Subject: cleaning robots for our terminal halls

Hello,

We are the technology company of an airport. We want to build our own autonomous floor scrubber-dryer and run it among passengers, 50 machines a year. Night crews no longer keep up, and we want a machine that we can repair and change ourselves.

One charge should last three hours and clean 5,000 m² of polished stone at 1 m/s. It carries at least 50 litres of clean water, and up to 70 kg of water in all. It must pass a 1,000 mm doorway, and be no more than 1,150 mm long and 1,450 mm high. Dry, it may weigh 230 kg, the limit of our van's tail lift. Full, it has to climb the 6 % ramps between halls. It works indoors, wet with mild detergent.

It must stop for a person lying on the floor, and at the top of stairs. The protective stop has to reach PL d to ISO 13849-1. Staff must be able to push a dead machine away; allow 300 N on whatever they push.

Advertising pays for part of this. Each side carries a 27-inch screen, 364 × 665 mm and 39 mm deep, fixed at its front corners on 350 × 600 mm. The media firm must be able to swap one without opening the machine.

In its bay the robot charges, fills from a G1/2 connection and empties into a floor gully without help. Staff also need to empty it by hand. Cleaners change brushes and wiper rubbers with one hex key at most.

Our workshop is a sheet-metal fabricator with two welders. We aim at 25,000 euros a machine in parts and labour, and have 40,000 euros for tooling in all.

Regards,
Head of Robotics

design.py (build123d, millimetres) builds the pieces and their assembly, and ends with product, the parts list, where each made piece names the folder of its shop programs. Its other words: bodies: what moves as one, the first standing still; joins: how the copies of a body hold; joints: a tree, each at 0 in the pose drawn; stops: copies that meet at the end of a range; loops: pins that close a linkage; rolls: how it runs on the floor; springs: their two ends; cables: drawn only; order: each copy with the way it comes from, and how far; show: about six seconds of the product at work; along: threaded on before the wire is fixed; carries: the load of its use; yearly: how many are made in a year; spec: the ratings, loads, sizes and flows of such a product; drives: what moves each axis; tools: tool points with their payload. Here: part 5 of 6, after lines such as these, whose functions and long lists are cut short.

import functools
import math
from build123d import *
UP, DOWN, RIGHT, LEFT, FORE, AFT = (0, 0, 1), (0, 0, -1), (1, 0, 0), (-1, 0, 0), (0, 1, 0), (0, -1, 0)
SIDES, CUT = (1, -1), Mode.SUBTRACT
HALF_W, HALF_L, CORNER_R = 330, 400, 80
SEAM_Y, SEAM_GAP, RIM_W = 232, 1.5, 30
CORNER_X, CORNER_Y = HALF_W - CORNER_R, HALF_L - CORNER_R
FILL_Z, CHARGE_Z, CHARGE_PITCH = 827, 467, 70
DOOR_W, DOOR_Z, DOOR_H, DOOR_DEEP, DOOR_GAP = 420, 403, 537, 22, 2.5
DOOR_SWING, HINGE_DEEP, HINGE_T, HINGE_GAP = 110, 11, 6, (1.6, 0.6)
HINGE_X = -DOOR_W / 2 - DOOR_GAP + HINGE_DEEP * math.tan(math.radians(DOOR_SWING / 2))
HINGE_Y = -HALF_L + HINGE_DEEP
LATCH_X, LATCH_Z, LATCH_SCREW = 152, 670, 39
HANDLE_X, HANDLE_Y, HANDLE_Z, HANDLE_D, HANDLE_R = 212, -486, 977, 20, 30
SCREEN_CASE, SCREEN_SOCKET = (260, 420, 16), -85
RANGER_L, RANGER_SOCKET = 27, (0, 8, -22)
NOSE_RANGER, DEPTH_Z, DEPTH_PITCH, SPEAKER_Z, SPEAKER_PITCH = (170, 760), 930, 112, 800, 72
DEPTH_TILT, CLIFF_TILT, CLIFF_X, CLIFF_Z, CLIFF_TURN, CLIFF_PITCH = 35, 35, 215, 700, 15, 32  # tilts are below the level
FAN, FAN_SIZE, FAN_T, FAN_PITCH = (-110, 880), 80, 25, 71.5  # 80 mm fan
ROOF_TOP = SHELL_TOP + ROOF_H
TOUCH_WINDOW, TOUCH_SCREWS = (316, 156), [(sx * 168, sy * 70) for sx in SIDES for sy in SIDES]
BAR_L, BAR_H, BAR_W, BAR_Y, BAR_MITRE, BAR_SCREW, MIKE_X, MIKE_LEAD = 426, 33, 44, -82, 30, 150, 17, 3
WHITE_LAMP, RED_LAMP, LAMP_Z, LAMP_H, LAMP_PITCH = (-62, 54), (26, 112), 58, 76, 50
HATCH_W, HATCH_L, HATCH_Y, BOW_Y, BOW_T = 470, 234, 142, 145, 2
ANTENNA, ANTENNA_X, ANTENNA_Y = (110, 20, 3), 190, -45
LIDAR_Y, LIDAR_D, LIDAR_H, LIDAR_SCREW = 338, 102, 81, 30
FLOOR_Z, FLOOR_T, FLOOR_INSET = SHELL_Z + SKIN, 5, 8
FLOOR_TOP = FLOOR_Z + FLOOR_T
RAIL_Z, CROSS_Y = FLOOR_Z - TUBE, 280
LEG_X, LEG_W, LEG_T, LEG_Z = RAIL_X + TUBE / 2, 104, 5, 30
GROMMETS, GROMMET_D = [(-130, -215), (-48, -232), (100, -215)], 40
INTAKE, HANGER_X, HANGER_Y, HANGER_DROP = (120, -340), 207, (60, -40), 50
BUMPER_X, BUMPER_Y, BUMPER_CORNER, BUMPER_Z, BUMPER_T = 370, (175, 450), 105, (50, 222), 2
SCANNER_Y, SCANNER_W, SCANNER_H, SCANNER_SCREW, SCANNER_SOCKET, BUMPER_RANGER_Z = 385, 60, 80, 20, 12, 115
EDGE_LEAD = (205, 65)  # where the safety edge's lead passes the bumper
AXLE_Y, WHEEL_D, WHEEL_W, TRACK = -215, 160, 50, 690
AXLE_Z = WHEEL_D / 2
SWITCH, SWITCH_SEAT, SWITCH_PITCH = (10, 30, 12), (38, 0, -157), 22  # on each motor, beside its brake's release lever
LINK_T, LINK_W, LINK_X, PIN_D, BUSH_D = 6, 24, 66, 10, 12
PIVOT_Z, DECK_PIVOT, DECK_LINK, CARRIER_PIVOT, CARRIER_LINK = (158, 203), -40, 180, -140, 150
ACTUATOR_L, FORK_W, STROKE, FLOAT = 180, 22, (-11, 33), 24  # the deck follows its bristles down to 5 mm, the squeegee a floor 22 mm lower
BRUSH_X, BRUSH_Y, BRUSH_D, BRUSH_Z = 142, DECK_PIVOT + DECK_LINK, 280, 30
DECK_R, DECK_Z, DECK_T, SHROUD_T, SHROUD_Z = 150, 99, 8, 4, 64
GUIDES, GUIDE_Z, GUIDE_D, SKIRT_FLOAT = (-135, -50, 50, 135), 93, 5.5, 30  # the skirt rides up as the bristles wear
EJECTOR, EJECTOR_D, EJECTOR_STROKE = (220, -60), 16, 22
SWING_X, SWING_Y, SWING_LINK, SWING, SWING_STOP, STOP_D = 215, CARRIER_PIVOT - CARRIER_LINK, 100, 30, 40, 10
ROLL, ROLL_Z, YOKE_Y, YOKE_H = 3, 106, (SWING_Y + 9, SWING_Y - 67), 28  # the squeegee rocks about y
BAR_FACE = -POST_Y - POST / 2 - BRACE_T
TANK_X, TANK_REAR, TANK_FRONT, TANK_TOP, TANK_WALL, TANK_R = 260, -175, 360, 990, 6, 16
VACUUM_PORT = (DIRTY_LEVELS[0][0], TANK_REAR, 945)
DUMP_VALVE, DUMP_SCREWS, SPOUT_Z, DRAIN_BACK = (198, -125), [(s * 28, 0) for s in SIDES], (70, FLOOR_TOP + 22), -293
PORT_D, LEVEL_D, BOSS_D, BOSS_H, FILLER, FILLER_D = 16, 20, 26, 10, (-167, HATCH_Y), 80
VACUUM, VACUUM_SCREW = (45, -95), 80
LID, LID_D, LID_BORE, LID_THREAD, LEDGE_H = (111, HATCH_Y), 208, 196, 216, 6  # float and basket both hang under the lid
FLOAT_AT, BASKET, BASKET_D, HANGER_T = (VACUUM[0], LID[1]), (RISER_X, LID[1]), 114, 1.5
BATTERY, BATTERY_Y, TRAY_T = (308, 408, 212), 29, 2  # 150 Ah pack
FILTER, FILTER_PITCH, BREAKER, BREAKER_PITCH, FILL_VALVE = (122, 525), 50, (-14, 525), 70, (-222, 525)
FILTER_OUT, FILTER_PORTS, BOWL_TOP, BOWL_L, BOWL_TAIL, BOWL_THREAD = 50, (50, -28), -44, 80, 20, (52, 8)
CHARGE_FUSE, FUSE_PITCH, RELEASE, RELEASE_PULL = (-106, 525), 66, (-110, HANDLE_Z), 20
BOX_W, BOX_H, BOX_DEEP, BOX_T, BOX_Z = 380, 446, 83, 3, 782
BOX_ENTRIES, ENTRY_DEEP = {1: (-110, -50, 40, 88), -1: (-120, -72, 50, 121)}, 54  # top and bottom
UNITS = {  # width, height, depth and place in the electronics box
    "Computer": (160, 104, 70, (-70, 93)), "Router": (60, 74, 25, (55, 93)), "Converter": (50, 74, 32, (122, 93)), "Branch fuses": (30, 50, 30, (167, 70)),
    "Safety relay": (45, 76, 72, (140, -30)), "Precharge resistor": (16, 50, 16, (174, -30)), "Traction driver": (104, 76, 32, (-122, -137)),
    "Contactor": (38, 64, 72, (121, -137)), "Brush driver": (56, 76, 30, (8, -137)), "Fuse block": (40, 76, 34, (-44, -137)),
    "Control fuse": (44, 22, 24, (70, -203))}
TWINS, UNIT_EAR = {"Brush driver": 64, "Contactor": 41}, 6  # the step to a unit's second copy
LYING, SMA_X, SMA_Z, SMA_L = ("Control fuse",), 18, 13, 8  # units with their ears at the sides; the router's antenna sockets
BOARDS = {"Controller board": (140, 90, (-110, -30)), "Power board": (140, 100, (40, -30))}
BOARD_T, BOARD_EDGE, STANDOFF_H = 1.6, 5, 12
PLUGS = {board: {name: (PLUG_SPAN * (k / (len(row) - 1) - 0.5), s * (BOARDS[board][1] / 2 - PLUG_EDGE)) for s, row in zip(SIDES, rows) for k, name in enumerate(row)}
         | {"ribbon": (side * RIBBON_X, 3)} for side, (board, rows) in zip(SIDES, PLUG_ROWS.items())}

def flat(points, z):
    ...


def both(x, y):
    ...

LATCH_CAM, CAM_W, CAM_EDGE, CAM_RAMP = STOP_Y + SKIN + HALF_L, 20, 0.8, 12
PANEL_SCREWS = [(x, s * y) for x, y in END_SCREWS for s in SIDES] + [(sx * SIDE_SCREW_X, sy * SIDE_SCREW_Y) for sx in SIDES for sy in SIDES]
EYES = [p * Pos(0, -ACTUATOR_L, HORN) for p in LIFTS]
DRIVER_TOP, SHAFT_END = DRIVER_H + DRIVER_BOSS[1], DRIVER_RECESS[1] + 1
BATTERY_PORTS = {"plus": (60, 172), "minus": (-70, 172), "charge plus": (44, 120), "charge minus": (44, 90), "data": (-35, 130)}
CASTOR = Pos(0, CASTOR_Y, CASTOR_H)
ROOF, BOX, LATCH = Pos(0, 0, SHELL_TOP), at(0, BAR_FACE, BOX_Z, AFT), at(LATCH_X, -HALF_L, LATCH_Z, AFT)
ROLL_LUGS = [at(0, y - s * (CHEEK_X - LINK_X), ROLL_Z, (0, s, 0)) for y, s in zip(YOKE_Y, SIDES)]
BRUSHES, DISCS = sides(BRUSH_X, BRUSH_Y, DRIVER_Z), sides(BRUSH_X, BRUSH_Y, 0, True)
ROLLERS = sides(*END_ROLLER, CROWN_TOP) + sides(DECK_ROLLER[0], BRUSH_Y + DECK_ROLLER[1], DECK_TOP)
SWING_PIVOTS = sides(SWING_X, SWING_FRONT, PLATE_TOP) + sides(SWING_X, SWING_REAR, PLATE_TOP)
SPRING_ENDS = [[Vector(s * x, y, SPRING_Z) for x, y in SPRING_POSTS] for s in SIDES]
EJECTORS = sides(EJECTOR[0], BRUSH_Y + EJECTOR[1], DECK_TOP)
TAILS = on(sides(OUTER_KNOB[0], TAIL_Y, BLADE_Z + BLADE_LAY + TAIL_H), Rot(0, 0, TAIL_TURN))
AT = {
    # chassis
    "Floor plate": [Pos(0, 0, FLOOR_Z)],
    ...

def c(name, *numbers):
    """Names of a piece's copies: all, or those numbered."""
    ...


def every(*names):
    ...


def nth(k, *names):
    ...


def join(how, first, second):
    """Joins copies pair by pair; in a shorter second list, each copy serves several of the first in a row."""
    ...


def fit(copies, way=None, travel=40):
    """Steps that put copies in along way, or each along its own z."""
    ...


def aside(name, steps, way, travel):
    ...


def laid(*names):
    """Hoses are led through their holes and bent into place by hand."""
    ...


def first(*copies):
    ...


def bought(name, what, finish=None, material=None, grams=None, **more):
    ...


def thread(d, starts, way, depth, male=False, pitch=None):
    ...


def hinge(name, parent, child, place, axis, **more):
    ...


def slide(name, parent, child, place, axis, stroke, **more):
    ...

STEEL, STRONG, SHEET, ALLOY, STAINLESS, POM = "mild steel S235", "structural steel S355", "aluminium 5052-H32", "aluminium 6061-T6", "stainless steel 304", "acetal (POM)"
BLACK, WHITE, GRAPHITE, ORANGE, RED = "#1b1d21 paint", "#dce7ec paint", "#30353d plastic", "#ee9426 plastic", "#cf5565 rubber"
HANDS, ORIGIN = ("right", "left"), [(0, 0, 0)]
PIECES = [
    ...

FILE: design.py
    *[bought(n, "self-locking linear screw actuator 24 V 40 W 1000 N, stroke 50, IP65, end switches and Hall feedback", f, ALLOY, g)
      for n, f, g in (("Actuator", "#2a2c30 paint", 750), ("Actuator rod", "stainless steel", 150))],
    *[bought(n, "brushless gear motor 24 V 250 W, planetary 15:1, sealed, 20 mm keyed shaft", f, "steel C45", g, **t)
      for n, f, g, t in (("Brush motor", "#202226 paint", 4600, {}), ("Brush motor shaft", "steel", 280, {"threads": thread(8, [(0, 0, SHAFT_END)], UP, 18)}))],
    bought("Brush", "snap-on disc brush 280 mm, polypropylene bristles", "black plastic", "PP", 1100),
    bought("Nozzle", "hose nozzle M8, 10 mm tail", "brass", "brass C360", threads=thread(8, ORIGIN, DOWN, DECK_T, True)),
    bought("Solenoid valve", "solenoid water valve 24 V 6 W, normally shut", "black plastic", "PA6-GF30", 160),
    bought("Star knob", "star knob 72 mm with stainless M8x30 stud", ORANGE, "PA6", 50, threads=thread(8, ORIGIN, DOWN, 30, True)),
    bought("Thumb screw", "thumb screw with stainless M5x20 stud", "black plastic", "PA6", 9, threads=thread(5, ORIGIN, DOWN, 20, True)),
    bought("Hose cuff", "cuff for 38 mm suction hose", "#26282c rubber", "rubber EPDM"),
    bought("Suction riser", "suction hose 38 mm bore", "black rubber", "rubber EPDM"), bought("Exhaust hose", "air hose 38 mm bore", "black rubber", "rubber EPDM"),
    bought("Exhaust elbow", "hose elbow 90 degrees, 38 mm bore", "black rubber", "rubber EPDM"),
    bought("Drain hose", "corrugated drain hose 38 mm bore with moulded wall elbow, pinch cuff and tethered cap", "black rubber", "rubber EPDM"),
    bought("Hose clamp", "worm-drive hose clamp 32-50", "stainless steel", STAINLESS, 20),
    bought("Tank barb", "spin-weld tank fitting, 12 mm barb", "white plastic", "HDPE"), bought("Tank elbow", "weld-in tank elbow 38 mm", "white plastic", "HDPE"),
    bought("Tank spigot", "weld-in tank spigot 38 mm", "white plastic", "HDPE"), bought("Drain tee", "rubber tee, three sockets of 38 mm", "black rubber", "rubber EPDM"),
    bought("Drain arm", "waste arm 38 mm, cut to length", "white plastic", "PP"), bought("Wall elbow", "push-fit waste elbow 38 mm with hose tail", "white plastic", "PP"),
    bought("Dump spout", "waste pipe 32 mm, cut to length", "black plastic", "PP"), bought("Debris basket", "tank basket strainer 114 mm, 2 mm mesh, side inlet", "black plastic", "PP", 110),
    bought("Tank boss", "spin-weld tank boss M20x1.5", "white plastic", "HDPE", threads=thread(LEVEL_D, [(0, 0, BOSS_H)], DOWN, BOSS_H + TANK_WALL)),
    bought("Level switch", "float level switch 24 V, M20x1.5 with gasket", "white plastic", "PP", 25, threads=thread(LEVEL_D, ORIGIN, DOWN, 16, True)),
    bought("Vacuum switch", "diaphragm vacuum switch 24 V, set to 0.12 bar, M20x1.5 with gasket", "black plastic", "PP", 40, threads=thread(LEVEL_D, ORIGIN, DOWN, 16, True)),
    bought("Duct elbow", "butt-weld elbow 90 degrees, 50 mm", "white plastic", "HDPE"),
    bought("Vent cap", "vented filler cap 80 mm", "blue plastic", "TPE"),
    bought("Lid ring", f"weld-in tank neck {LID_THREAD}x4", "#7b8188 plastic", "HDPE", threads=thread(LID_THREAD, [(0, 0, 24)], DOWN, 18, True, 4)),
    bought("Tank lid", f"tank lid {LID_THREAD}x4 with gasket", "black plastic", "PP", threads=thread(LID_THREAD, [(0, 0, 8)], UP, 16, pitch=4)),
    *[bought(n, "snap-on ball float shut-off with screen, 50 mm", "white plastic", "PP", g) for n, g in (("Float cage", 70), ("Float ball", 14))],
    bought("Vacuum motor", "brushless bypass vacuum blower 24 V 400 W with its driver", "zinc steel", "steel DC01", 2100),
    bought("Muffler", "in-line exhaust silencer 38 mm", "black plastic", "PP", 220), bought("Fan", "axial fan 80x80x25, 24 V 3 W, with finger guard", "black plastic", "PBT-GF30 V0", 85),
    bought("Strainer valve", "shut-off valve with strainer and two inlets, 12 mm", "#4a6f9c plastic", "PP", 110),

    bought("Pump", "diaphragm pump 24 V 25 W 3 l/min", "black plastic", "PA6-GF30", 650),
    *[bought(n, "compact spin-down water filter 12 mm, stainless mesh, screw-off bowl with flush port", f, "PP", g,
             threads=thread(BOWL_THREAD[0], [(0, BOWL_TOP, FILTER_OUT)], FORE, BOWL_THREAD[1], male, 2))
      for n, f, g, male in (("Water filter", "#4a6f9c plastic", 220, False), ("Filter bowl", "clear", 70, True))],
    bought("Dump valve", "motorised two-way ball valve 25 mm, 24 V 5 W, spring return to shut", "#4a6f9c plastic", "PA6-GF30", 520),
    bought("Flush valve", "motorised two-way ball valve 12 mm, 24 V 5 W, spring return to shut", "#4a6f9c plastic", "PA6-GF30", 320),
    bought("Fill coupling", "quick coupling G1/2 with check valve", "brass", "brass C360", threads=thread(20.955, ORIGIN, DOWN, 14, True, 1.814)),
    bought("Fill elbow", "push-fit elbow 12 mm", "white plastic", POM),
    bought("Charge contacts", "sprung two-pole charging contact block 30 V 50 A", "#c9cdd0 plastic", "PA6-GF30", 150, threads=thread(5, [(0, s * CHARGE_PITCH / 2, 0) for s in SIDES], UP, 12)),
    bought("Battery", "LiFePO4 battery 25.6 V 150 Ah with 150 A protection board, thermistors and CAN", "#23262b plastic", "ABS V0", 31000),
    bought("Breaker", "two-pole circuit breaker and isolator switch 48 V 125 A", "black plastic", "PBT-GF30 V0", 190),
    bought("Charge fuse", "bolt-down fuse 58 V 63 A in its holder", "black plastic", "PA6 V0", 60),
    bought("Control fuse", "bolt-down fuse 58 V 30 A in its holder", "black plastic", "PA6 V0", 35),
    bought("Fuse block", "split-bus blade fuse block 58 V 150 A, eight ways and a return bar", "black plastic", "PA6 V0", 140),
    bought("Branch fuses", "blade fuse block 32 V, three ways and a return bar", "black plastic", "PA6 V0", 45),
    bought("Precharge resistor", "aluminium-clad resistor 22 ohm 50 W", "aluminium", ALLOY, 30),
    bought("Computer", "fanless navigation and vision computer 12 V 45 W", "dark grey paint", ALLOY, 1300),
    bought("Router", "cellular and Wi-Fi router 12 V 5 W, two SMA sockets", "#2f4f7a paint", ALLOY, 150), bought("Converter", "DC-DC converter 24 V to 12 V 20 A", "aluminium", ALLOY, 300),
    bought("Antenna", "self-adhesive cellular and Wi-Fi antenna with coaxial lead and SMA plug", "black plastic", "ABS", 25),
    bought("Safety relay", "configurable safety relay 24 V, PL d, with 24 V inputs for stop button, edge, scanner, cliff sensors, brake switches, heartbeat, reset and mirror contacts",
           "yellow plastic", "PA6 V0", 220),
    bought("Traction driver", "dual brushless servo driver 24 V 2 x 30 A, brake outputs, CAN", "black paint", ALLOY, 450),
    bought("Brush driver", "brushless motor driver 24 V 25 A, CAN", "black paint", ALLOY, 200), bought("Contactor", "DC contactor 24 V coil, 150 A, with mirror contact", "black plastic", "PBT-GF30 V0", 300),
    bought("Screen", "27 inch open-frame display 12 V 30 W with cover glass, front fixing at its corners", "#d92b35 plastic", "PC-ABS", 4200),
    bought("Rosette", "self-adhesive rosette for 20 mm tube", "#dce7ec plastic", "ABS"),
    bought("Touch panel", "14 inch touch panel 12 V 8 W, gasketed", "#45443f plastic", "PC-ABS", 900, threads=thread(4, flat(TOUCH_SCREWS, 0), UP, 6)),
    bought("Lidar", "16-line lidar 12 V 10 W", "#14506a plastic", ALLOY, 1000, threads=thread(5, flat(both(LIDAR_SCREW, 0), 0), UP, 10)),
    bought("Scanner", "single-line safety lidar 24 V 4 W with switched protective fields", "black plastic", "PC-ABS", 250, threads=thread(4, flat(both(SCANNER_SCREW, 0), 0), UP, 8)),
    bought("Depth camera", "depth camera in a 35 degree wedge housing, USB 3", "black plastic", "PC-ABS", 140, threads=thread(4, flat(both(DEPTH_PITCH / 2, 0), 0), UP, 10)),
    bought("Cliff sensor", "time-of-flight floor sensor 24 V with test input, in a wedge housing", "black plastic", "PC-ABS", 40, threads=thread(4, flat(both(CLIFF_PITCH / 2, 0), 0), UP, 10)),
    bought("Reset button", "flush push button M12x1, sealed", "#3b4048 plastic", "PA6 V0", 8, threads=thread(12, ORIGIN, DOWN, 16, True, 1)),
    bought("Loudspeaker", "sealed active loudspeaker 12 V 10 W", "black plastic", "ABS", 160, threads=thread(4, flat(both(SPEAKER_PITCH / 2, 0), 0), DOWN, 7)),
    bought("Ranger", "ultrasonic range sensor M18x1, 12 V, side socket", "black plastic", "PBT-GF30", 20, threads=thread(18, ORIGIN, DOWN, 16, True, 1)),
    bought("Camera", "wide-angle barrel camera M12x1, 12 V", "black plastic", "PC-ABS", 12, threads=thread(12, ORIGIN, DOWN, 16, True, 1)),
    bought("Microphone", "microphone capsule 10 mm in rubber boot", "black rubber", "silicone", 2),
    bought("Stop button", "emergency stop switch 22 mm, two break contacts", "#6d1418 plastic", "PA6 V0", 45, threads=thread(22, ORIGIN, DOWN, 18, True, 1.5)),
    *[bought(n, f"{n.lower()}, potted LED module 24 V 2 W", f, "PC", g, threads=thread(4, [(0, s * LAMP_PITCH / 2, 0) for s in SIDES], UP, 6))
      for n, f, g in (("White lamp", "white plastic", 35), ("Red lamp", "#8e1420 plastic", 70))],
    bought("Floor lamp", "potted green LED strip 24 V 3 W, self-adhesive", "#25e888 plastic", "PC", 35),
    bought("Safety edge", "self-adhesive safety edge switch 26x13", "black rubber", "rubber EPDM", 300),
    bought("Latch body", "flush quarter-turn lock with detent", "#9aa0a6 paint", "zinc", 90, threads=thread(4, [(0, s * LATCH_SCREW, 0) for s in SIDES], UP, 5)),
    bought("Latch handle", "flush quarter-turn lock with detent", "chrome", "zinc", 45, threads=thread(4, [(0, 0, -LATCH_CAM - 2.8)], UP, 10)),
]

BODIES = {"chassis": [], "castor fork": c("Castor fork"), "castor wheel": c("Castor wheel"),
          "deck": every("Deck plate", "Deck cheek", "Shroud", "Guide screw", "Brush motor", "Brush motor screw", "Nozzle", "Valve screw")
          + c("Ejector body") + c("Solenoid valve", 1) + c("Roller sleeve", 3, 4) + c("Roller screw", 3, 4) + c("Pivot pin", 5, 6, 7, 8) + c("Pivot clip", 5, 6, 7, 8),
          "carrier": every("Carrier cheek", "Roll yoke") + c("Pivot pin", *range(13, 19)) + c("Pivot clip", *range(13, 19)),
          "rocker": every("Carrier bar", "Roll lug", "Swing stop", "Centring spring") + c("Bush", 17, 18) + c("Swing sleeve", 1, 2) + c("Swing screw", 1, 2) + c("Spring post", 1, 2),
          "squeegee": every("Squeegee mount", "Squeegee crown", "Rear wall", "Front wall", "Rear blade", "Front blade", "Retainer", "Spigot", "Hose cuff", "Tail bracket", "Tail stem",
                            "Tail nut", "Star knob", "Thumb screw", "Blade screw") + c("Swing sleeve", 3, 4) + c("Swing screw", 3, 4) + c("Roller sleeve", 1, 2) + c("Roller screw", 1, 2)
          + c("Spring post", 3, 4), "brake release": c("Release handle"),
          "door": every("Door", "Latch body", "Latch screw"), "latch": every("Latch handle", "Latch cam", "Cam washer", "Cam screw"), "hatch": every("Hatch", "Hatch magnet")}
JOINTS = [hinge("castor swivel", "chassis", "castor fork", CASTOR.position, UP), hinge("castor wheel", "castor fork", "castor wheel", AT["Castor wheel"][0].position, LEFT)]
LOOPS, UPPER_LINKS = [], (c("Deck link", 3, 4), c("Pitch link"))

for k, (tool, links, carried, pivot, tip) in enumerate((("deck", "Deck link", "deck", DECK_PIVOT, BRUSH_Y), ("squeegee", "Carrier link", "carrier", CARRIER_PIVOT, SWING_Y))):
    eye, push, b = EYES[k].position, Plane(EYES[k]).y_dir, 8 * k
    BODIES[f"{tool} arm"] = c(links, 1, 2) + nth(k + 1, "Torque tube", "Horn") + c("Bush", b + 1, b + 2, b + 5, b + 6)
    BODIES[f"{tool} actuator"] = nth(k + 1, "Actuator") + nth(2 * k + 1, "Actuator pin", "Actuator clip")
    BODIES[f"{tool} rod"] = nth(k + 1, "Actuator rod") + nth(2 * k + 2, "Actuator pin", "Actuator clip")
    JOINTS += [hinge(f"{tool} actuator eye", "chassis", f"{tool} actuator", eye, RIGHT),
               {"name": f"{tool} lift", "type": "slide", "on": f"{tool} actuator", "moves": f"{tool} rod", "at": list(eye), "axis": list(push), "range": list(STROKE)},
               hinge(f"{tool} arm", "chassis", f"{tool} arm", (0, pivot, PIVOT_Z[0]), RIGHT), hinge(f"{carried} pivot", f"{tool} arm", carried, (0, tip, PIVOT_Z[0]), RIGHT)]
    # The tool's weight keeps this pin at the end of the horn's slot; once the tool stands on the floor, the pin runs on in the slot
    LOOPS.append({"between": [f"{tool} rod", f"{tool} arm"], "at": list(eye + push * ACTUATOR_L), "axis": list(RIGHT)})
    for i, (hand, s) in enumerate(zip(HANDS, SIDES)):
        BODIES[f"{tool} {hand} link"] = [UPPER_LINKS[k][i]] + c("Bush", b + 3 + i, b + 7 + i)
        JOINTS.append(hinge(f"{tool} {hand} link", "chassis", f"{tool} {hand} link", (s * LINK_X, pivot, PIVOT_Z[1]), RIGHT))
        LOOPS.append({"between": [f"{tool} {hand} link", carried], "at": [s * LINK_X, tip, PIVOT_Z[1]], "axis": list(RIGHT)})

for k, hand in enumerate(HANDS, 1):
    BODIES[f"{hand} swing link"] = c("Swing link", k) + c("Swing bush", 2 * k - 1, 2 * k, 2 * k + 3, 2 * k + 4)
JOINTS += [hinge("squeegee roll", "carrier", "rocker", ROLL_LUGS[0].position, FORE, range=[-ROLL, ROLL], holds_by="load"),  # the floor levels it on its own castors
           hinge("squeegee swing", "rocker", "right swing link", SWING_PIVOTS[0].position, UP, range=[-SWING, SWING]),
           hinge("left swing link", "rocker", "left swing link", SWING_PIVOTS[1].position, UP),
           hinge("squeegee pivot", "right swing link", "squeegee", SWING_PIVOTS[2].position, UP)]
LOOPS.append({"between": ["left swing link", "squeegee"], "at": list(SWING_PIVOTS[3].position), "axis": list(UP)})

for k, (hand, s) in enumerate(zip(HANDS, SIDES), 1):
    BODIES[f"{hand} wheel"] = (nth(k, "Wheel", "Axle", "Wheel motor output", "Stub key", "Wheel key", "Hub washer", "Hub screw")
                               + c("Bearing inner", 2 * k - 1, 2 * k) + c("Inner spacer", 2 * k - 1, 2 * k))
    BODIES[f"{hand} brush"] = nth(k, "Brush", "Brush hub", "Brush motor shaft", "Brush key") + nth(k + 2, "Hub washer", "Hub screw") + c("Drive pin", 3 * k - 2, 3 * k - 1, 3 * k)
    BODIES |= {f"{hand} tail fork": c("Tail fork", k), f"{hand} tail wheel": c("Tail wheel", k), f"{hand} end roller": c("End roller", k), f"{hand} deck roller": c("Deck roller", k)}
    BODIES[f"{hand} ejector"] = c("Ejector pin", k)
    BODIES[f"{hand} skirt"] = nth(k, "Skirt ring", "Splash skirt", "Skirt band") + c("Skirt screw", *range(5 * k - 4, 5 * k + 1))
    tail = AT["Tail wheel"][k - 1]
    JOINTS += [hinge(f"{hand} wheel", "chassis", f"{hand} wheel", (s * TRACK / 2, AXLE_Y, AXLE_Z), LEFT),
               hinge(f"{hand} brush", "deck", f"{hand} brush", BRUSHES[k - 1].position, (0, 0, s)),
               slide(f"{hand} ejector", "deck", f"{hand} ejector", EJECTORS[k - 1].position, DOWN, EJECTOR_STROKE, holds_by=nth(k, "Ejector body", "Ejector pin")),
               slide(f"{hand} skirt", "deck", f"{hand} skirt", (s * BRUSH_X, BRUSH_Y, GUIDE_Z), UP, SKIRT_FLOAT, holds_by="load"),  # its weight, or the floor, sets it
               hinge(f"{hand} tail swivel", "squeegee", f"{hand} tail fork", TAILS[k - 1].position, UP),
               hinge(f"{hand} tail wheel", f"{hand} tail fork", f"{hand} tail wheel", tail.position, Plane(tail).z_dir),
               hinge(f"{hand} end roller", "squeegee", f"{hand} end roller", ROLLERS[k - 1].position, UP),
               hinge(f"{hand} deck roller", "deck", f"{hand} deck roller", ROLLERS[k + 1].position, UP)]

JOINTS += [hinge("door", "chassis", "door", (HINGE_X, HINGE_Y, DOOR_Z), DOWN, range=[0, DOOR_SWING], after={"latch": 90}, holds_by="hand"),
           hinge("latch", "door", "latch", LATCH.position, AFT, range=[0, 90], holds_by=["Latch body-1", "Latch handle-1"]),
           slide("brake release", "chassis", "brake release", AT["Release body"][0].position, AFT, RELEASE_PULL, holds_by=every("Release body", "Release handle")),
           slide("hatch", "chassis", "hatch", (0, HATCH_Y, ROOF_TOP), UP, 30, loose=True)]  # four magnets hold it with about 30 N

HOSES = c("Suction riser") + c("Exhaust elbow") * 2 + c("Exhaust hose") + c("Drain tee") * 3
JOINS = [  # steel is MIG welded, aluminium TIG welded, the tank fittings are spin or hot-plate welded, and the stays extrusion welded
    *join("weld", every("Rail", "Cross tube", "Tower plate", "Actuator lug", "Battery tray", "Tank cleat"), c("Floor plate")),
    *join("weld", c("Cross tube"), c("Rail", 1)), *join("weld", c("Cross tube"), c("Rail", 2)),
    *join("weld", c("Wheel leg"), c("Rail")), *join("weld", c("Bumper mount"), c("Rail")), *join("weld", c("Castor bracket"), c("Cross tube", 1)),
    *join("weld", c("Mudguard"), c("Mudguard cheek")), *join("weld", c("Horn"), c("Torque tube")),
    *join("weld", c("Deck link", 1, 2) + c("Carrier link", 1, 2), c("Torque tube")),
    *join("weld", every("Deck cheek", "Shroud"), c("Deck plate")), *join("weld", c("Roll lug"), c("Carrier bar")),
    *[pair for k in (1, 2) for pair in join("weld", c("Roll yoke"), c("Carrier cheek", k))],
    *join("weld", every("Spigot", "Tail bracket"), c("Squeegee crown")),
    *join("weld", c("Post"), c("Post foot")), *join("weld", every("Post", "Roof bow"), c("Top plate")), *join("weld", c("Screen lug"), c("Post", 1, 2, 4, 3)),
    *join("weld", c("Post", 2, 4), c("Upper bar")), *join("weld", c("Post", 2, 4), c("Lower bar")),
    *join("weld", c("Panel rim"), c("Rear panel") + c("Front panel")),
    *join("weld", every("Hose pocket", "Fill pocket", "Charge pocket", "Pocket cap", "Hinge lug", "Door stop"), c("Rear panel")),
    *join("weld", every("Bumper top", "Bumper end", "Bumper rib", "Bumper lip"), c("Bumper skirt")), *join("weld", c("Bumper rib"), c("Bumper top")),
    *join("weld", c("Bumper rib"), c("Bumper lip")),
    *join("weld", c("Tank barb")[:4] + c("Tank boss", 1, 2) + every("Overflow pipe", "Tower stay"), c("Clean tank")),
    *join("weld", every("Vacuum seat", "Duct pipe", "Duct pipe", "Float tube"), c("Duct elbow")),
    *join("weld", c("Tank barb", 5) + c("Tank boss", 3, 4, 5) + every("Tank elbow", "Tank spigot", "Lid ring", "Vacuum seat", "Cross stay", "Long stay"), c("Recovery tank")),
    *join("press", c("Tube plug"), c("Rail") * 2),  # they grip by soft ribs, which are not drawn
    *join("snap", c("Floor grommet"), c("Floor plate")), *join("snap", c("Box grommet"), c("Electronics box")),
    *join("press", c("Bearing outer"), c("Axle housing")), *join("press", c("Bearing inner"), c("Axle")), *join("press", c("Shaft seal"), c("Axle housing")),
    *join("press", c("Bush"), c("Deck link") * 2 + every("Carrier link", "Pitch link") * 2 + c("Roll lug")), *join("press", c("Swing bush"), c("Swing link") * 2),
    *join("snap", c("Pivot clip"), c("Pivot pin")), *join("snap", c("Actuator clip"), c("Actuator pin")),
    *join("press", c("Drive pin"), c("Brush hub")), *join("snap", c("Brush"), c("Brush hub")), *join("press", c("Swing stop"), c("Carrier bar")),
    *join("press", c("Hinge pin"), c("Hinge lug")), *join("press", every("Standoff", "Unit nut"), c("Electronics box")), *join("press", c("Microphone"), c("Sensor bar")),
    *join("press", c("Vent cap"), c("Clean tank")), *join("snap", c("Float cage"), c("Float tube")), *join("rests", every("Debris basket", "Basket hanger"), every("Basket hanger", "Lid ring")),
    *join("press", c("Vacuum insert"), c("Vacuum seat")), *join("press", c("Cover nut"), c("Front panel")),
    *join("press", c("Hose cuff"), c("Spigot")), *join("snap", c("Drain hose"), c("Hose clip")), *join("press", c("Drain hose"), c("Wall elbow")),
    *join("press", every("Strainer valve", "Fill elbow", "Wall elbow", "Dump spout"),
          c("Tank barb", 1) + every("Fill coupling", "Drain arm", "Dump valve")),  # push-fit: a collet grips and an O-ring seals
    *join("press", HOSES, every("Tank elbow", "Vacuum motor") + c("Muffler") * 2 + every("Dump valve", "Tank spigot", "Drain arm")),
    *join("clamp", c("Hose clamp"), HOSES),  # pushed on, then clamped
    *join("glue", c("Screen bezel"), c("Screen")),  # by removable tape: it peels off for the screen's screws
    *join("glue", c("Antenna"), c("Console")), *join("glue", c("Rosette"), c("Rear panel")), *join("glue", c("Door seal"), c("Door stop")), *join("glue", c("Floor lamp"), c("Floor plate")),
    *join("glue", c("Hub screw"), every("Axle", "Brush motor shaft")), *join("glue", c("Tie stud"), c("Tank pillar")),  # threadlocker
    *join("glue", c("Hatch magnet"), c("Hatch")), *join("glue", c("Tie pad"), c("Tie bar")), *join("glue", c("Vacuum gasket"), c("Vacuum motor")),
    *join("glue", c("Safety edge"), c("Bumper skirt"))]

# The chassis is welded in a jig that lines up the bores of the wheel legs; the tower is reamed through afterwards. It is fitted out on trestles.
ORDER = first("Floor plate-1") + fit(c("Rail"), DOWN) + fit(c("Cross tube"), DOWN, 60) + fit(c("Actuator lug"), DOWN) + fit(c("Tower plate"), DOWN)
ORDER += fit(every("Wheel leg", "Bumper mount", "Castor bracket"), DOWN) + fit(every("Battery tray", "Tank cleat"), UP) + fit(c("Tube plug")) + fit(c("Floor grommet")) + fit(every("Floor lamp", "Cable hanger"), DOWN)
ORDER += fit(c("Castor plate") + c("Castor fork") + c("Castor wheel"), DOWN) + fit(c("Castor screw"))

for k, inward in ((1, LEFT), (2, RIGHT)):
    ORDER += fit(nth(k, "Actuator", "Actuator rod"), DOWN, 150) + fit(c("Actuator pin", 2 * k - 1), inward, 28) + fit(c("Actuator clip", 2 * k - 1), DOWN, 14)


def linkage(k, tool, links, way, travel):
    """Steps that bring in the two upper links and the welded arm of a lift, with their bushes."""
    b, steps = 8 * k, []
    for i, hand in enumerate(HANDS):
        steps += aside(f"{tool} {hand} link", first(UPPER_LINKS[k][i]) + fit(c("Bush", b + 3 + i, b + 7 + i)), way, travel)
    arm = first(f"Torque tube-{k + 1}") + fit(c("Horn", k + 1), RIGHT, 110) + fit(c(links, 1, 2)) + fit(c("Bush", b + 1, b + 2, b + 5, b + 6))
    return steps + aside(f"{tool} arm", arm, way, travel)


def pinned(*numbers):
    return fit(c("Pivot pin", *numbers), travel=22) + fit(c("Pivot clip", *numbers), UP, 14)


# The deck gets its links on the bench, and hangs on the bare chassis by four pins that go straight in from outside
steps = first("Deck plate-1") + fit(c("Deck cheek")) + fit(c("Shroud"), DOWN) + linkage(0, "deck", "Deck link", AFT, 60) + pinned(5, 6, 7, 8)
for hand in HANDS:
    carrier, rubber, clamp, *fixings = BODIES[f"{hand} skirt"]
    steps += aside(f"{hand} skirt", first(carrier) + fit([rubber], DOWN) + fit([clamp], DOWN) + fit(fixings, travel=12), DOWN, 60)
steps += fit(c("Guide screw"), travel=12) + fit(c("Nozzle") + c("Solenoid valve", 1)) + fit(c("Valve screw"))
steps += [step for k in (1, 2) for step in fit(nth(k, "Brush motor", "Brush motor shaft"), travel=60) + fit(nth(k, "Ejector body", "Ejector pin"))]
steps += fit(c("Brush motor screw")) + fit(c("Brush key"), RIGHT, 10)
for k, hand in enumerate(HANDS, 1):
    steps += aside(f"{hand} hub", first(f"Brush hub-{k}") + fit(c("Drive pin", 3 * k - 2, 3 * k - 1, 3 * k), UP), DOWN, 70)
steps += fit(c("Hub washer", 3, 4)) + fit(c("Hub screw", 3, 4)) + fit(c("Deck roller")) + fit(c("Roller sleeve", 3, 4)) + fit(c("Roller screw", 3, 4))
ORDER += fit(c("Tank pillar")) + fit(c("Tie screw")) + aside("deck", steps, DOWN, 220) + pinned(1, 2, 3, 4)
ORDER += linkage(1, "squeegee", "Carrier link", DOWN, 150) + pinned(9, 10, 11, 12)
for k, inward in ((2, LEFT), (4, RIGHT)):
    ORDER += fit(c("Actuator pin", k), inward, 28) + fit(c("Actuator clip", k), DOWN, 14)

for k, (hand, s) in enumerate(zip(HANDS, SIDES), 1):
    out, back, a, b = (s, 0, 0), (-s, 0, 0), 2 * k - 1, 2 * k
    steps = first(f"Axle housing-{k}") + fit(nth(b, "Bearing outer", "Bearing inner"), back, 70) + fit(c("Outer spacer", b) + c("Inner spacer", a), back, 60)
    steps += fit(nth(a, "Bearing outer", "Bearing inner"), back) + fit(c("Outer spacer", a), back) + fit(c("Axle", k), back, 130) + fit(c("Shaft seal", k), out, 60)
    steps += fit(c("Inner spacer", b), out, 60) + fit(nth(k, "Stub key", "Wheel key"), FORE)
    motor = first(*nth(k, "Wheel motor", "Wheel motor output")) + fit(c("Brake switch", k), FORE) + fit(c("Switch screw", a, b))
    ORDER += [{"group": f"{hand} motor", "steps": motor}, {"put": [f"@{hand} motor"], "path": [[-8 * s, 0, 0], [0, 0, -130]]}] + aside(f"{hand} axle", steps, out, 60)
    ORDER += fit(c("Housing screw", *range(4 * k - 3, 4 * k + 1))) + aside(f"{hand} mudguard", first(f"Mudguard cheek-{k}") + fit(c("Mudguard", k), out), out, 120)
ORDER += fit(c("Mudguard screw")) + fit(c("Wheel"), travel=60) + fit(c("Hub washer", 1, 2)) + fit(c("Hub screw", 1, 2)) + fit(c("Motor guard"), AFT) + fit(c("Guard screw"))

ORDER += fit(c("Battery clamp", 1)) + fit(c("Clamp screw", 1, 2), travel=20) + fit(every("Pump", "Dump valve", "Flush valve")) + fit(c("Pump screw")) + fit(c("Dump spout"), DOWN)
ORDER += aside("clean tank", first("Clean tank-1") + fit(c("Tank barb")[:4] + c("Tank boss", 1, 2)) + fit(c("Overflow pipe"), DOWN, 660) + fit(c("Level switch", 1, 2), travel=80)
               + fit(c("Tower stay"), LEFT, 200) + fit(every("Vent cap", "Strainer valve")), UP, 750)
ORDER += aside("drain tee", first("Drain tee-1") + fit(c("Hose clamp", 5, 6, 7)), UP, 60)
# The welded duct is swung in through the lid's opening, before the stays and the inlet stand in its way
steps = first("Recovery tank-1") + [
    {"group": "duct", "steps": first("Duct pipe-1") + fit(c("Duct elbow", 1), AFT) + fit(c("Duct elbow", 2), FORE) + fit(c("Float tube"), DOWN)},
    {"put": ["@duct"], "turn": {"at": [VACUUM[0], LID[1] - 40, TANK_TOP], "axis": list(RIGHT), "angle": 45}, "path": [[LID[0] - VACUUM[0], 0, 0], [0, 150, 150], [0, 0, 100]]}]
steps += fit(c("Tank barb", 5) + c("Tank boss", 3, 4, 5)) + fit(c("Tank elbow"), AFT, 310) + fit(c("Tank spigot"), DOWN) + fit(c("Lid ring"))
steps += fit(c("Cross stay"), RIGHT, 340) + fit(c("Long stay"), FORE, 550)
steps += aside("vacuum seat", first("Vacuum seat-1") + fit(c("Vacuum insert")), UP, 40) + fit(c("Level switch", 3, 4) + c("Vacuum switch"), travel=80)
steps += [{"put": every("Float cage", "Float ball"), "path": [[0, 0, -30], [LID[0] - FLOAT_AT[0], 0, 0], [0, 0, 260]]}]
ORDER += aside("recovery tank", steps + fit(c("Basket hanger")) + fit(c("Debris basket"), UP, 160) + fit(c("Tank lid")), UP, 460)
ORDER += fit(c("Hose clamp", 1), DOWN) + laid("Suction riser")
ORDER += fit(c("Tie stud")) + aside("tie bar", first("Tie bar-1") + fit(c("Tie pad"), DOWN), UP, 40) + fit(c("Tie nut"))
ORDER += aside("upper frame", first("Top plate-1") + fit(c("Post"), DOWN) + fit(c("Post foot"), DOWN) + fit(c("Screen lug")) + fit(every("Upper bar", "Lower bar"), AFT)
               + fit(c("Roof bow")) + fit(every("Roof pillar", "Lidar pillar")) + fit(c("Pillar screw") + c("Mast screw", 1, 2, 3, 4)), UP, 750)
ORDER += [step for copy in c("Foot screw") for step in fit([copy], travel=18)]
# In service the battery is drawn out forward by its handles the same way, with the battery cover and the front clamp off
ORDER += fit(c("Battery"), FORE, 600) + fit(c("Battery clamp", 2), FORE, 200) + fit(c("Clamp screw", 3, 4), travel=20)
ORDER += fit(every("Breaker", "Water filter", "Filter bowl", "Charge fuse") + c("Solenoid valve", 2), travel=20) + [step for copy in c("Bar screw")[:8] for step in fit([copy], travel=120)]
ORDER += aside("drain pipe", first("Drain arm-1") + fit(c("Wall elbow"), RIGHT), AFT, 60)
ORDER += aside("electronics", first("Electronics box-1") + fit(every("Standoff", "Unit nut"), FORE) + fit(c("Box grommet")) + fit(every(*UNITS), travel=100) + fit(c("Unit screw"), travel=90)
               + fit(every(*BOARDS), travel=90) + fit(c("Board screw")), AFT, 60) + fit(c("Box spacer")) + fit(c("Box lid")) + fit(c("Lid screw"))

steps = first("Rear panel-1") + fit(every("Hose pocket", "Fill pocket", "Charge pocket"), FORE, 100) + fit(c("Pocket cap"), FORE, 100) + fit(c("Panel rim", 1, 2), FORE, 180)
steps += fit(every("Hinge lug", "Door stop"), FORE) + fit(c("Door seal"), AFT) + fit(c("Ranger", 1, 2)) + fit(c("Ranger nut", 1, 2), travel=32) + fit(every("Fill coupling", "Charge contacts"))
steps += fit(c("Fill nut")) + fit(c("Fill elbow"), FORE) + fit(c("Hose clip"), AFT) + fit(c("Pocket screw")) + fit(c("Hinge washer"))
steps += aside("door", first("Door-1") + fit(c("Latch body") + c("Latch handle")) + fit(c("Latch screw")), AFT, 60) + fit(c("Hinge pin", 1), DOWN) + fit(c("Hinge pin", 2), UP)
steps += fit(c("Latch cam"), FORE) + fit(c("Cam washer")) + fit(c("Cam screw"))
steps += fit(every("Release body", "Release handle")) + fit(c("Ranger nut", 9))
ORDER += aside("rear panel", steps + fit(c("Rosette")), AFT, 200) + fit(c("Handle"), AFT, 150) + fit(c("Handle screw"))
ORDER += laid("Drain hose") + aside("blower", first("Vacuum motor-1") + fit(c("Vacuum gasket"), DOWN), UP, 100) + fit(c("Vacuum screw")) + fit(c("Hose clamp", 2))
ORDER += fit(c("Muffler") + c("Hose clamp", 3, 4), UP, 350) + laid("Exhaust elbow", "Exhaust hose")
ORDER += aside("front panel", first("Front panel-1") + fit(c("Panel rim", 3, 4), AFT, 180) + fit(c("Ranger", 3, 4, 5, 6)) + fit(c("Ranger nut", 3, 4, 5, 6))
               + fit(every("Cover nut", "Depth camera", "Cliff sensor")) + fit(every("Loudspeaker", "Fan"), AFT) + fit(every("Front screw", "Fan screw", "Sensor screw")) + fit(c("Fan nut")), FORE, 200)
ORDER += fit(c("Side panel", 1), RIGHT) + fit(c("Side panel", 2), LEFT)
ORDER += [step for copy in c("Panel screw") for step in fit([copy], travel=15)] + fit(c("Battery cover"), FORE) + fit(c("Cover screw"))
# The panels slide on with a gap over the top plate, which is then packed from inside
for k, (x, y) in enumerate(PANEL_SCREWS, 1):
    inward = (-math.copysign(30, x), 0, 0) if abs(x) > CORNER_X else (0, -math.copysign(30, y), 0)
    ORDER += [{"put": c("Rim shim", k), "path": [list(inward), *[[0, -BOW_Y / 2, 0]] * (SEAM_Y < y < CORNER_Y), [0, 0, 200]]}]
ORDER += fit(c("Rim screw"))
ORDER += fit(c("Screen"), travel=60) + fit(c("Screen screw")) + fit(c("Screen bezel"))
ORDER += aside("console", first("Console-1") + fit(every("Touch panel", "Stop button", "Reset button", "White lamp", "Red lamp", "Sensor bar") + c("Camera", 1), travel=60) + fit(c("Microphone"))
               + fit(every("Button nut", "Reset nut", "Lamp screw", "Touch screw") + c("Camera nut", 1) + c("Roof screw", 1, 2), travel=55) + fit(c("Antenna"), DOWN), UP, 220)
ORDER += aside("roof", first("Roof-1") + fit(c("Camera", 2, 3, 4)) + fit(c("Camera nut", 2, 3, 4)), UP, 220) + fit(c("Roof washer")) + fit(c("Roof screw")[2:])
ORDER += aside("lidar", first("Lidar base-1") + fit(c("Lidar")) + fit(c("Lidar plate"), DOWN, 90) + fit(c("Lidar screw")), UP, 100) + fit(c("Mast screw", 5, 6, 7, 8))
ORDER += aside("hatch", first("Hatch-1") + fit(c("Hatch magnet"), DOWN), UP, 40)
ORDER += aside("bumper", first("Bumper skirt-1") + fit(c("Bumper top")) + fit(every("Bumper end", "Bumper rib"), AFT) + fit(c("Bumper lip"), DOWN) + fit(c("Safety edge"), DOWN)
               + fit(c("Scanner"), AFT, 120) + fit(c("Ranger", 7, 8)) + fit(c("Scanner screw") + c("Ranger nut", 7, 8)), FORE, 300) + fit(c("Bumper screw"))

steps = first("Carrier bar-1") + fit(c("Roll lug")) + fit(c("Bush", 17, 18), travel=12) + fit(c("Swing stop")) + fit(c("Squeegee mount"), AFT) + fit(c("Spring post"), DOWN)
for k, hand in enumerate(HANDS, 1):
    steps += aside(f"{hand} swing link", first(f"Swing link-{k}") + fit(BODIES[f"{hand} swing link"][1:]), UP, 30)
steps += fit(c("Swing sleeve")) + fit(c("Swing screw"), travel=50)
for k, (a, b) in enumerate(SPRING_ENDS, 1):
    steps += fit(c("Centring spring", k), tuple(round(v, 4) for v in (b - a).cross(Vector(0, 0, b.X)).normalized()), 30)
steps += aside("yoke", first("Carrier cheek-1") + fit(c("Roll yoke"), LEFT) + fit(c("Carrier cheek", 2), LEFT), UP, 40) + pinned(17, 18)
ORDER += aside("carrier", steps, DOWN, 160) + pinned(13, 14, 15, 16) + fit(c("Brush"), DOWN, 60)

steps = first("Squeegee crown-1") + fit(every("Spigot", "Tail bracket")) + fit(c("Retainer"), DOWN) + fit(c("Star knob", 3, 4))
steps += fit(c("Rear blade"), AFT) + fit(c("Rear wall"), AFT) + fit(c("Front blade"), FORE) + fit(c("Front wall"), FORE) + fit(every("Thumb screw", "Blade screw"))
steps += [step for k in (1, 2) for step in aside(f"tail castor {k}", first(*nth(k, "Tail stem", "Tail fork", "Tail wheel")) + fit(c("Tail nut", k), travel=70), DOWN, 70)]
steps += fit(c("Tail nut", 3, 4), travel=60) + fit(c("End roller")) + fit(c("Roller sleeve", 1, 2)) + fit(c("Roller screw", 1, 2)) + fit(c("Hose cuff"))
ORDER += aside("squeegee", steps, AFT, 120) + fit(c("Star knob", 1, 2))


# Harness

SPOTS = [(-5, 9), (5, 9), (-5, -1), (5, -1), (-13, 3), (13, 3), (-12, -6), (12, -6), (-6, -10), (0, -9), (6, -10), (0, -14)]  # side by side in a grommet, the thick ones first
ROOM = {way: iter(SPOTS) for way in GROMMETS + [(s, k) for s in SIDES for k in range(len(BOX_ENTRIES[s]))]}
LANE_X, LANE_Z, ROOF_LANE, FRONT_LANE, CROSSING_Z = 238, 1003, 1046, 376, 445
FLOOR_LANE = (HANGER_X - 2.5, FLOOR_Z - HANGER_DROP + 2.5)


def cable(d, *route, finish="black rubber"):
    """A cable round the corners of route, which lie on the chassis until another body is named."""
    body, bodies, points = "chassis", [], []
    for item in route:
        if isinstance(item, str):
            body = item
        else:
            bodies.append(body)
            points.append(Vector(*item))
    runs = [b - a for a, b in zip(points, points[1:])]
    needs = [0] + [4 * d * math.tan(math.radians(a.get_angle(b)) / 2) for a, b in zip(runs, runs[1:])] + [0]
    shares = [1] + [min(1, run.length / (a + b + 1e-6)) for run, a, b in zip(runs, needs, needs[1:])] + [1]
    through = []
    for k, (body, p) in enumerate(zip(bodies, points)):
        reach = needs[k] * min(shares[k], shares[k + 1])
        for sign, run in [(-1, r) for r in runs[max(k - 1, 0):k]] + [(1, r) for r in runs[k:k + 1]]:
            q = p + run.normalized() * sign * reach
            if not through or (q - Vector(through[-1][1])).length > 1:
                through.append([body, [round(v, 1) for v in q], [round(v, 3) for v in run.normalized()]])
    return {"d": d, "finish": finish, "through": through}


def point(name, k=1, x=0, y=0, z=0):
    """A point in the coordinates of a piece's k-th copy."""
    return tuple((AT[name][k - 1] * Pos(x, y, z)).position)


def tail(name, k, z, length):
    """Straight out of the back of a piece."""
    return [point(name, k, z=z), point(name, k, z=z - length)]


def ranger_lead(k, length=45):
    """Up out of a ranger's socket."""
    x, y, z = RANGER_SOCKET
    return [point("Ranger", k, x, y + rise, z) for rise in (0, length)]


def boxed(corners):
    return [tuple((BOX * Pos(*p)).position) for p in corners]


def plug(name, board=None):
    board = board or next(b for b in PLUGS if name in PLUGS[b])
    return (*[a + b for a, b in zip(BOARDS[board][2], PLUGS[board][name])], STANDOFF_H + BOARD_T)


def socket(name, x=0):
    _, h, deep, (u, v) = UNITS[name]
    return u + x, v - h / 2 + 10, BOX_T + deep - 5


def flank(name, way, along, w):
    """A terminal on the side of a unit that faces way, given as (u, v)."""
    width, h, _, (u, v) = UNITS[name]
    return u + (way[0] * width / 2 or along), v + (way[1] * h / 2 or along), w


def fuse(k):
    """The k-th terminal on the face of the fuse block."""
    _, _, deep, (u, v) = UNITS["Fuse block"]
    return u + 22 * (k % 2 - 0.5), v + 30 - 15 * (k // 2), BOX_T + deep


def entry(side, k, z, end):
    """From height z through an entry of the electronics box to a socket, a unit's side or a board's plug, or on along a list of corners."""
    du, dw = next(ROOM[side, k])
    u, w = BOX_ENTRIES[side][k] + du, ENTRY_DEEP + dw
    if isinstance(end, tuple):
        inside = [(u, side * (BOX_H / 2 - 10), w), (*end[:2], w), end]
    elif isinstance(end, list):
        inside = [(u, side * (BOX_H / 2 - 20), w), *end]
    elif end == "Computer":
        inside = [(u, flank(end, (0, side), 0, w)[1], w)]
    elif end in UNITS:
        terminal = flank(end, (-1, 0), du + 10 * side, w)
        inside = [(u, *terminal[1:]), terminal]
    else:
        x, y, top = plug(end)
        inside = [(u, y + side * 24, w), (x, y, w), (x, y, top)]
    return boxed([(u, z - BOX_Z, w)] + inside)


def grommet_way(k, z):
    """From height z up through a floor grommet."""
    du, dv = next(ROOM[GROMMETS[k]])
    x, y = GROMMETS[k][0] + du, GROMMETS[k][1] + dv
    return [(x, y, z), (x, y, CROSSING_Z + dv)]


def floor(k, z, *onward):
    """From height z up through a floor grommet, and on to an entry in the bottom of the box."""
    low, (x, y, high) = grommet_way(k, z)
    past_exhaust = [(x - 35, y - 62, high)] * (x > 0)
    return ["chassis", low, (x, y, high), *past_exhaust, *entry(-1, onward[0], high, onward[1])]


def roof(s, k, end, *lane):
    """Aft along a side of the upper frame from (y, z) to (y, z), and down into the box."""
    way = entry(1, k, ROOF_LANE, end)
    du, dw = way[0][0] - BOX_ENTRIES[1][k], BAR_FACE - way[0][1] - ENTRY_DEEP
    return [(s * LANE_X + du, y, z + dw * (z > LANE_Z)) for y, z in (*lane, (TANK_REAR, ROOF_LANE))] + [(*way[0][:2], ROOF_LANE + dw), *way[1:]]


def ahead(s, k, end, z):
    """From height z up between the front panel and the tanks, through the top plate and aft."""
    return roof(s, k, end, (FRONT_LANE, z), (FRONT_LANE, LANE_Z), (330, LANE_Z), (310, ROOF_LANE))


def jumper(d, a, b, w, **more):
    """Inside the box, at depth w."""
    return cable(d, *boxed([a] * (a[2] != w) + [(*a[:2], w), (*b[:2], w)] + [b] * (b[2] != w)), **more)


def under(s, k, y):
    """Aft beside a rail, in the k-th lane."""
    return [(s * (FLOOR_LANE[0] + 5 * (k % 2)), v, FLOOR_LANE[1] - 5 * (k // 2)) for v in (y, HANGER_Y[1] - 25)]


def tank_end(name, k):
    return [point(name, k, z=z) for z in ((14, 50) if name == "Level switch" else (28, 73))]


def water(*route):
    return cable(12, *route, finish="#25272b plastic")

# 25.6 V, 63 A rated and 127 A peak: battery, two-pole breaker (125 A), two contactors in series (150 A) and the two buses of the fuse block,
#   by 25 mm2 cores and 3 x 15 busbars. A resistor across the second contactor precharges the drivers. All of it is extra-low voltage and floats,
#   so nothing is earthed. The dock's contacts (30 V, 50 A) go by 16 mm2 cores and a 63 A fuse to the battery's charge port, which its
#   protection board keeps dead until the dock is found.
# 25.6 V always on, from the first contactor's input by 6 mm2 and the 30 A control fuse to the fuse block's second bus: the 12 V converter
#   (fuse 15 A, 2.5 mm2) and the power board (5 A), which fuses six lamps, the fan and the safety relay at 2 A.
# 25.6 V switched: traction driver (2 x 30 A peak, fuse 40 A, 10 mm2), two brush drivers (25 A each, 4 mm2), blower (17 A, fuse 25 A, 2.5 mm2) and
#   the power board (10 A, 1.25 mm2), which fuses two H-bridges for the lift actuators and six switches for the pumps and valves at 10 A.
# 12 V, 20 A from the converter, through the branch fuses: computer (15 A, 2.5 mm2), router and controller board (2 A each). The computer feeds
#   and reads both screens, the touch panel, the roof lidar, the depth camera, four cameras, two microphones and the loudspeaker, and reads the scanner.
#   The router reaches its two antennas under the console by coaxial leads.
# Each wheel motor's cable carries its phases (2.5 mm2), brake, Hall sensors and encoder to the traction driver; each brush motor's its phases
#   (2.5 mm2) and Hall sensors to its driver; each actuator's its motor leads and Hall signal to the power board.
# The controller board reads eight rangers, four level switches and the vacuum switch, and talks CAN to the battery and the three drivers.
#.
# The safety relay feeds and reads the stop button (two channels), the scanner's protective field, three cliff sensors, the safety edge, both brake
#   switches and the reset button. It drops both contactors and reads their mirror contacts: drives and valves lose power, the brakes close.
#   From 1.0 m/s, with 0.1 s to react, the full robot stops in 0.40 m, 0.48 m on damp stone, or up to 0.93 m down a damp ramp; the field reaches 1.1 m past the bumper, the cliff
#   sensors 1.09 m past the castor, and the edge is the last guard at a creep. After the stop button or the edge only the reset button restarts it.
#   With the edge pressed or a cliff seen, holding the reset button lets it creep back; without power, the brake release does. While either
#   brake is held open by hand, its switch keeps the contactors open.
# Every lead plugs into the keyed socket of its device, and those of a cover have 200 mm to spare, so that the cover is drawn off and unplugged.
# A thin cable and its return are drawn as one; plugs, spare lengths, cable ties and the clips of the small hoses are left out
POLES = {"plus": "red rubber", "minus": "black rubber"}
CABLES = []
for k, s in enumerate(SIDES, 1):
    gland, motor, grommet_ = point("Wheel motor", k, 39, 13 * s, -LEG_T - 130), point("Brush motor", k, 0, -60, 100), 4 - 2 * k
    CABLES += [cable(10, gland, (*gland[:2], 140), *floor(grommet_, 215, 0, socket("Traction driver", -10 - 12 * s))),
               cable(10, "deck", motor, (motor[0], motor[1] - 40, motor[2]), "chassis", (s * 125, -120, 200), *floor(grommet_, 200, 2, socket("Brush driver", TWINS["Brush driver"] / 2 - 18 * s)))]
STUDS = {name: point("Battery", 1, x, -BATTERY[1] / 2 - 14, z) for name, (x, z) in BATTERY_PORTS.items()}
RETURN_BAR = socket("Fuse block", -10)
next(ROOM[-1, 2])  # the minus core crosses this place in its entry on a slant
FEEDS = ([point("Breaker", 1, 45, -8, 28), *boxed([(BOX_ENTRIES[-1][3], v, ENTRY_DEEP) for v in (BREAKER[1] - 4 - BOX_Z, flank("Contactor", (0, -1), 0, 0)[1])])],
         [point("Breaker", 1, 62, 8, 28), *boxed([(40, -207, 60), (*RETURN_BAR[:2], 63), RETURN_BAR])])
for s, (name, colour), way in zip(SIDES, POLES.items(), FEEDS):
    stud, pole = STUDS[name], point("Breaker", 1, 12 * s, -22, 18)
    CABLES += [cable(10, stud, (stud[0], stud[1] - 30, stud[2]), (*pole[:2], stud[2]), pole, finish=colour),
               cable(10, point("Breaker", 1, 27, -8 * s, 28), *way, finish=colour)]
(fuse_in, fuse_out), plus, minus, data = (point("Charge fuse", 1, s * 15, -15, 15) for s in (-1, 1)), STUDS["charge plus"], STUDS["charge minus"], STUDS["data"]
dock_plus, dock_minus = ([point("Charge contacts", 1, 0, s * 4.5, z) for z in (-10, -44)] for s in SIDES)
CABLES += [cable(9, *dock_plus, (fuse_in[0], fuse_in[1], dock_plus[0][2]), fuse_in, finish=POLES["plus"]),
           cable(9, fuse_out, (*fuse_out[:2], 428), (plus[0], -272, 428), (plus[0], -230, plus[2]), plus, finish=POLES["plus"]),
           cable(9, *dock_minus, (-190, -268, minus[2]), (minus[0], -268, minus[2]), minus),
           cable(4, data, (data[0], -240, data[2]), *entry(-1, 0, 480, "battery")),
           cable(5, point("Actuator", 1, 0, 22, -40), point("Actuator", 1, 0, -18, -40), *floor(1, 215, 1, "lift 1")),
           cable(5, point("Actuator", 2, 0, 112, -36), point("Actuator", 2, 0, 135, -36), (-48, -125, 222), *floor(1, 222, 1, "lift 2")),
           cable(4, "deck", point("Solenoid valve", 1, z=54), point("Solenoid valve", 1, z=80), "chassis", (0, -200, 195), *floor(1, 195, 1, "valve 1")),
           cable(4, *tail("Solenoid valve", 2, 54, -22), (FILL_VALVE[0], -350, 470), *entry(-1, 1, 470, "valve 2")),
           cable(4, point("Dump valve", 1, 0, -74, 66), (DUMP_VALVE[0], -262, FLOOR_TOP + 66), (60, -274, 415), *entry(-1, 1, 415, "valve 3")),
           cable(4, point("Flush valve", 1, 36, 0, 52), point("Flush valve", 1, 36, 0, 84), (170, -284, 400), (50, -284, 400), *entry(-1, 1, 455, "valve 4")),
           *[cable(4, point("Pump", k, -60, 0, 64), point("Pump", k, -60, 0, 130), *entry(-1, 1, 460, f"pump {k}")) for k in (1, 2)],
           *[cable(5, *[point("Scanner", 1, s * x, y, SCANNER_SOCKET) for x, y in ((SCANNER_W / 2, 0), (FLOOR_LANE[0], 0), (FLOOR_LANE[0], SCANNER_Y - CROSS_Y - 20))],
                   *under(s, 0, 250), *floor(1 + s, 232, k, end))
             for k, (s, end) in enumerate(zip(SIDES, ("Computer", "Safety relay")))],
           cable(4, (BUMPER_X, EDGE_LEAD[0], EDGE_LEAD[1]), (322, *EDGE_LEAD), (322, EDGE_LEAD[0], 195), (210, EDGE_LEAD[0], 195), *under(1, 3, 140), *floor(2, 227, 1, "Safety relay")),
           cable(4, *tank_end("Level switch", 1), (-165, -262, 435), *entry(-1, 0, 435, "level 1")),
           *[cable(4, *tank_end("Level switch", k), (tank_end("Level switch", k)[1][0] + 8 * (k == 3), -235, ROOF_LANE), *entry(1, 2, ROOF_LANE, f"level {k}")) for k in (2, 3, 4)],
           cable(4, point("Vacuum switch", 1, 0, 15, 20), point("Vacuum switch", 1, 0, ROOF_LANE + 6 - VACUUM_PORT[2], 20), *entry(1, 2, ROOF_LANE + 6, "vacuum")),
           cable(7, point("Vacuum motor", 1, 0, 49, 85), point("Vacuum motor", 1, 0, 110, 85), *entry(1, 3, ROOF_LANE, fuse(1))),
           cable(4, point("Vacuum motor", 1, 0, 49, 72), point("Vacuum motor", 1, 0, 110, 72), *entry(1, 3, 1040, "blower")),
           cable(4, point("Fan", 1, -FAN_SIZE / 2, 0, 8), *ahead(-1, 3, "fan", FAN[1])),
           cable(5, *tail("Stop button", 1, -48, 22), *entry(1, 3, ROOF_LANE, "Safety relay")),
           cable(4, *tail("Reset button", 1, -20, 24), *entry(1, 3, ROOF_LANE, "Safety relay")),
           *[cable(4, *tail("Cliff sensor", k, -4, 20), *ahead(s, 3, "Safety relay", CLIFF_Z + 30)) for k, s in ((1, 1), (2, -1), (3, -1))],
           cable(6, *tail("Touch panel", 1, -22, 32), *entry(1, 1, 1054, "Computer")),
           cable(6, *tail("Lidar", 1, 0, 170), *roof(-1, 0, "Computer", (260, 1060))),
           cable(5, *tail("Depth camera", 1, -4, 20), *ahead(-1, 0, "Computer", 960)),
           cable(4, point("Loudspeaker", 1, 32, 22, -7), point("Loudspeaker", 1, 32, 22, -24), *ahead(1, 1, "Computer", SPEAKER_Z + 30)),
           cable(4, *tail("Camera", 1, -20, 24), *entry(1, 1, 1059, "Computer")),
           cable(4, *tail("Camera", 4, -20, 110), *roof(-1, 0, "Computer", (240, 1085)))]
for k, s in enumerate(SIDES, 1):
    top, ranger, screen = k % 2, ranger_lead(k), point("Screen", k, SCREEN_SOCKET, SCREEN_CASE[1] / 2, SCREEN_CASE[2] / 2)
    sma = flank("Router", (0, 1), s * SMA_X, BOX_T + SMA_Z)
    CABLES += [cable(5, screen, (*screen[:2], LANE_Z), *roof(s, top, "Computer", (screen[1] - 10, LANE_Z), (screen[1] - 40, ROOF_LANE))),
               cable(3, *tail("Antenna", k, -ANTENNA[2], 40), *roof(s, 2, [(sma[0], sma[1] + v, sma[2]) for v in (40, SMA_L)], (-100, 1080))),
               cable(4, *tail("Camera", k + 1, -20, 30), *roof(s, top, "Computer", (150, 1085))),
               *[cable(1.5, *[point("Microphone", k, x, 0, z) for z in (-10, -16 - MIKE_LEAD)], (s * MIKE_X + x, BAR_Y + MIKE_LEAD, 1134),
                       (-56 + 3 * s + x, BAR_Y + MIKE_LEAD, 1134), (-56 + 3 * s + x, BAR_Y + MIKE_LEAD, 1058), *entry(1, 1, 1058, "Computer")) for x in SIDES],
               cable(4, *tail("White lamp", k, 0, 30), *roof(s, 3, f"white lamp {k}", (-90, 1070))),
               cable(4, *tail("Red lamp", k, 0, 30), *roof(s, 3, f"red lamp {k}", (0, 1070))),
               cable(4, *ranger, (ranger[0][0], -300, 690), (s * LANE_X, -300, 690), (s * LANE_X, -300, ROOF_LANE), *entry(1, 2, ROOF_LANE, f"ranger {k}")),
               cable(4, *ranger_lead(k + 2), (s * 280, 320, LANE_Z), *roof(s, 2, f"ranger {k + 2}", (325, LANE_Z), (305, ROOF_LANE))),
               cable(4, *ranger_lead(k + 4), *ahead(s, 2, f"ranger {k + 4}", SPEAKER_Z + 20)),
               cable(4, *ranger_lead(k + 6), (s * 285, 300, 168), (s * 212, 280, 175), *under(s, 1, 240), *floor(4 - 2 * k, 232, 0, f"ranger {k + 6}")),
               cable(4, point("Floor lamp", k, 0, -110, -9), point("Floor lamp", k, 0, -110, -55), *under(s, 2, 90), *floor(4 - 2 * k, 227, 1, f"floor lamp {k}"))]
    sheath, wire, lever = (point("Wheel motor", k, 57, 0, -LEG_T - z) for z in (141, 145, 164))
    low, high = grommet_way(4 - 2 * k, 190)
    CABLES += [cable(1.5, wire, lever, finish="stainless steel"),  # brake release
               cable(5, point("Release body", 1, -7.5, 3 * s, -11), (-196, 11 - HALF_L, HANDLE_Z + 3 * s), (-196, 5 * s - 340, HANDLE_Z + 3 * s),  # down beside the electronics box
                     (-196, 5 * s - 340, 488 + 3 * s), (-196, TANK_REAR - 23, 488 + 3 * s), (high[0], TANK_REAR - 23, 488 + 3 * s), high, low,
                     (s * 155, sheath[1], 140), (s * 155, *sheath[1:]), sheath),
               cable(4, *[point("Brake switch", k, SWITCH[0] / 2, s * y) for y in (SWITCH[1] / 2, 70)], *floor(4 - 2 * k, 185, 2, "Safety relay"))]
second, brush_two, below = TWINS["Contactor"], TWINS["Brush driver"], flank("Contactor", (0, -1), 0, 0)[1] - 16
(link_u, link_v, _), (out_u, out_v, _) = flank("Contactor", (0, 1), 0, 0), flank("Contactor", (0, -1), second, 0)
guard_in, guard_out, resistor = socket("Control fuse", 11), socket("Control fuse", -11), socket("Precharge resistor", 1)
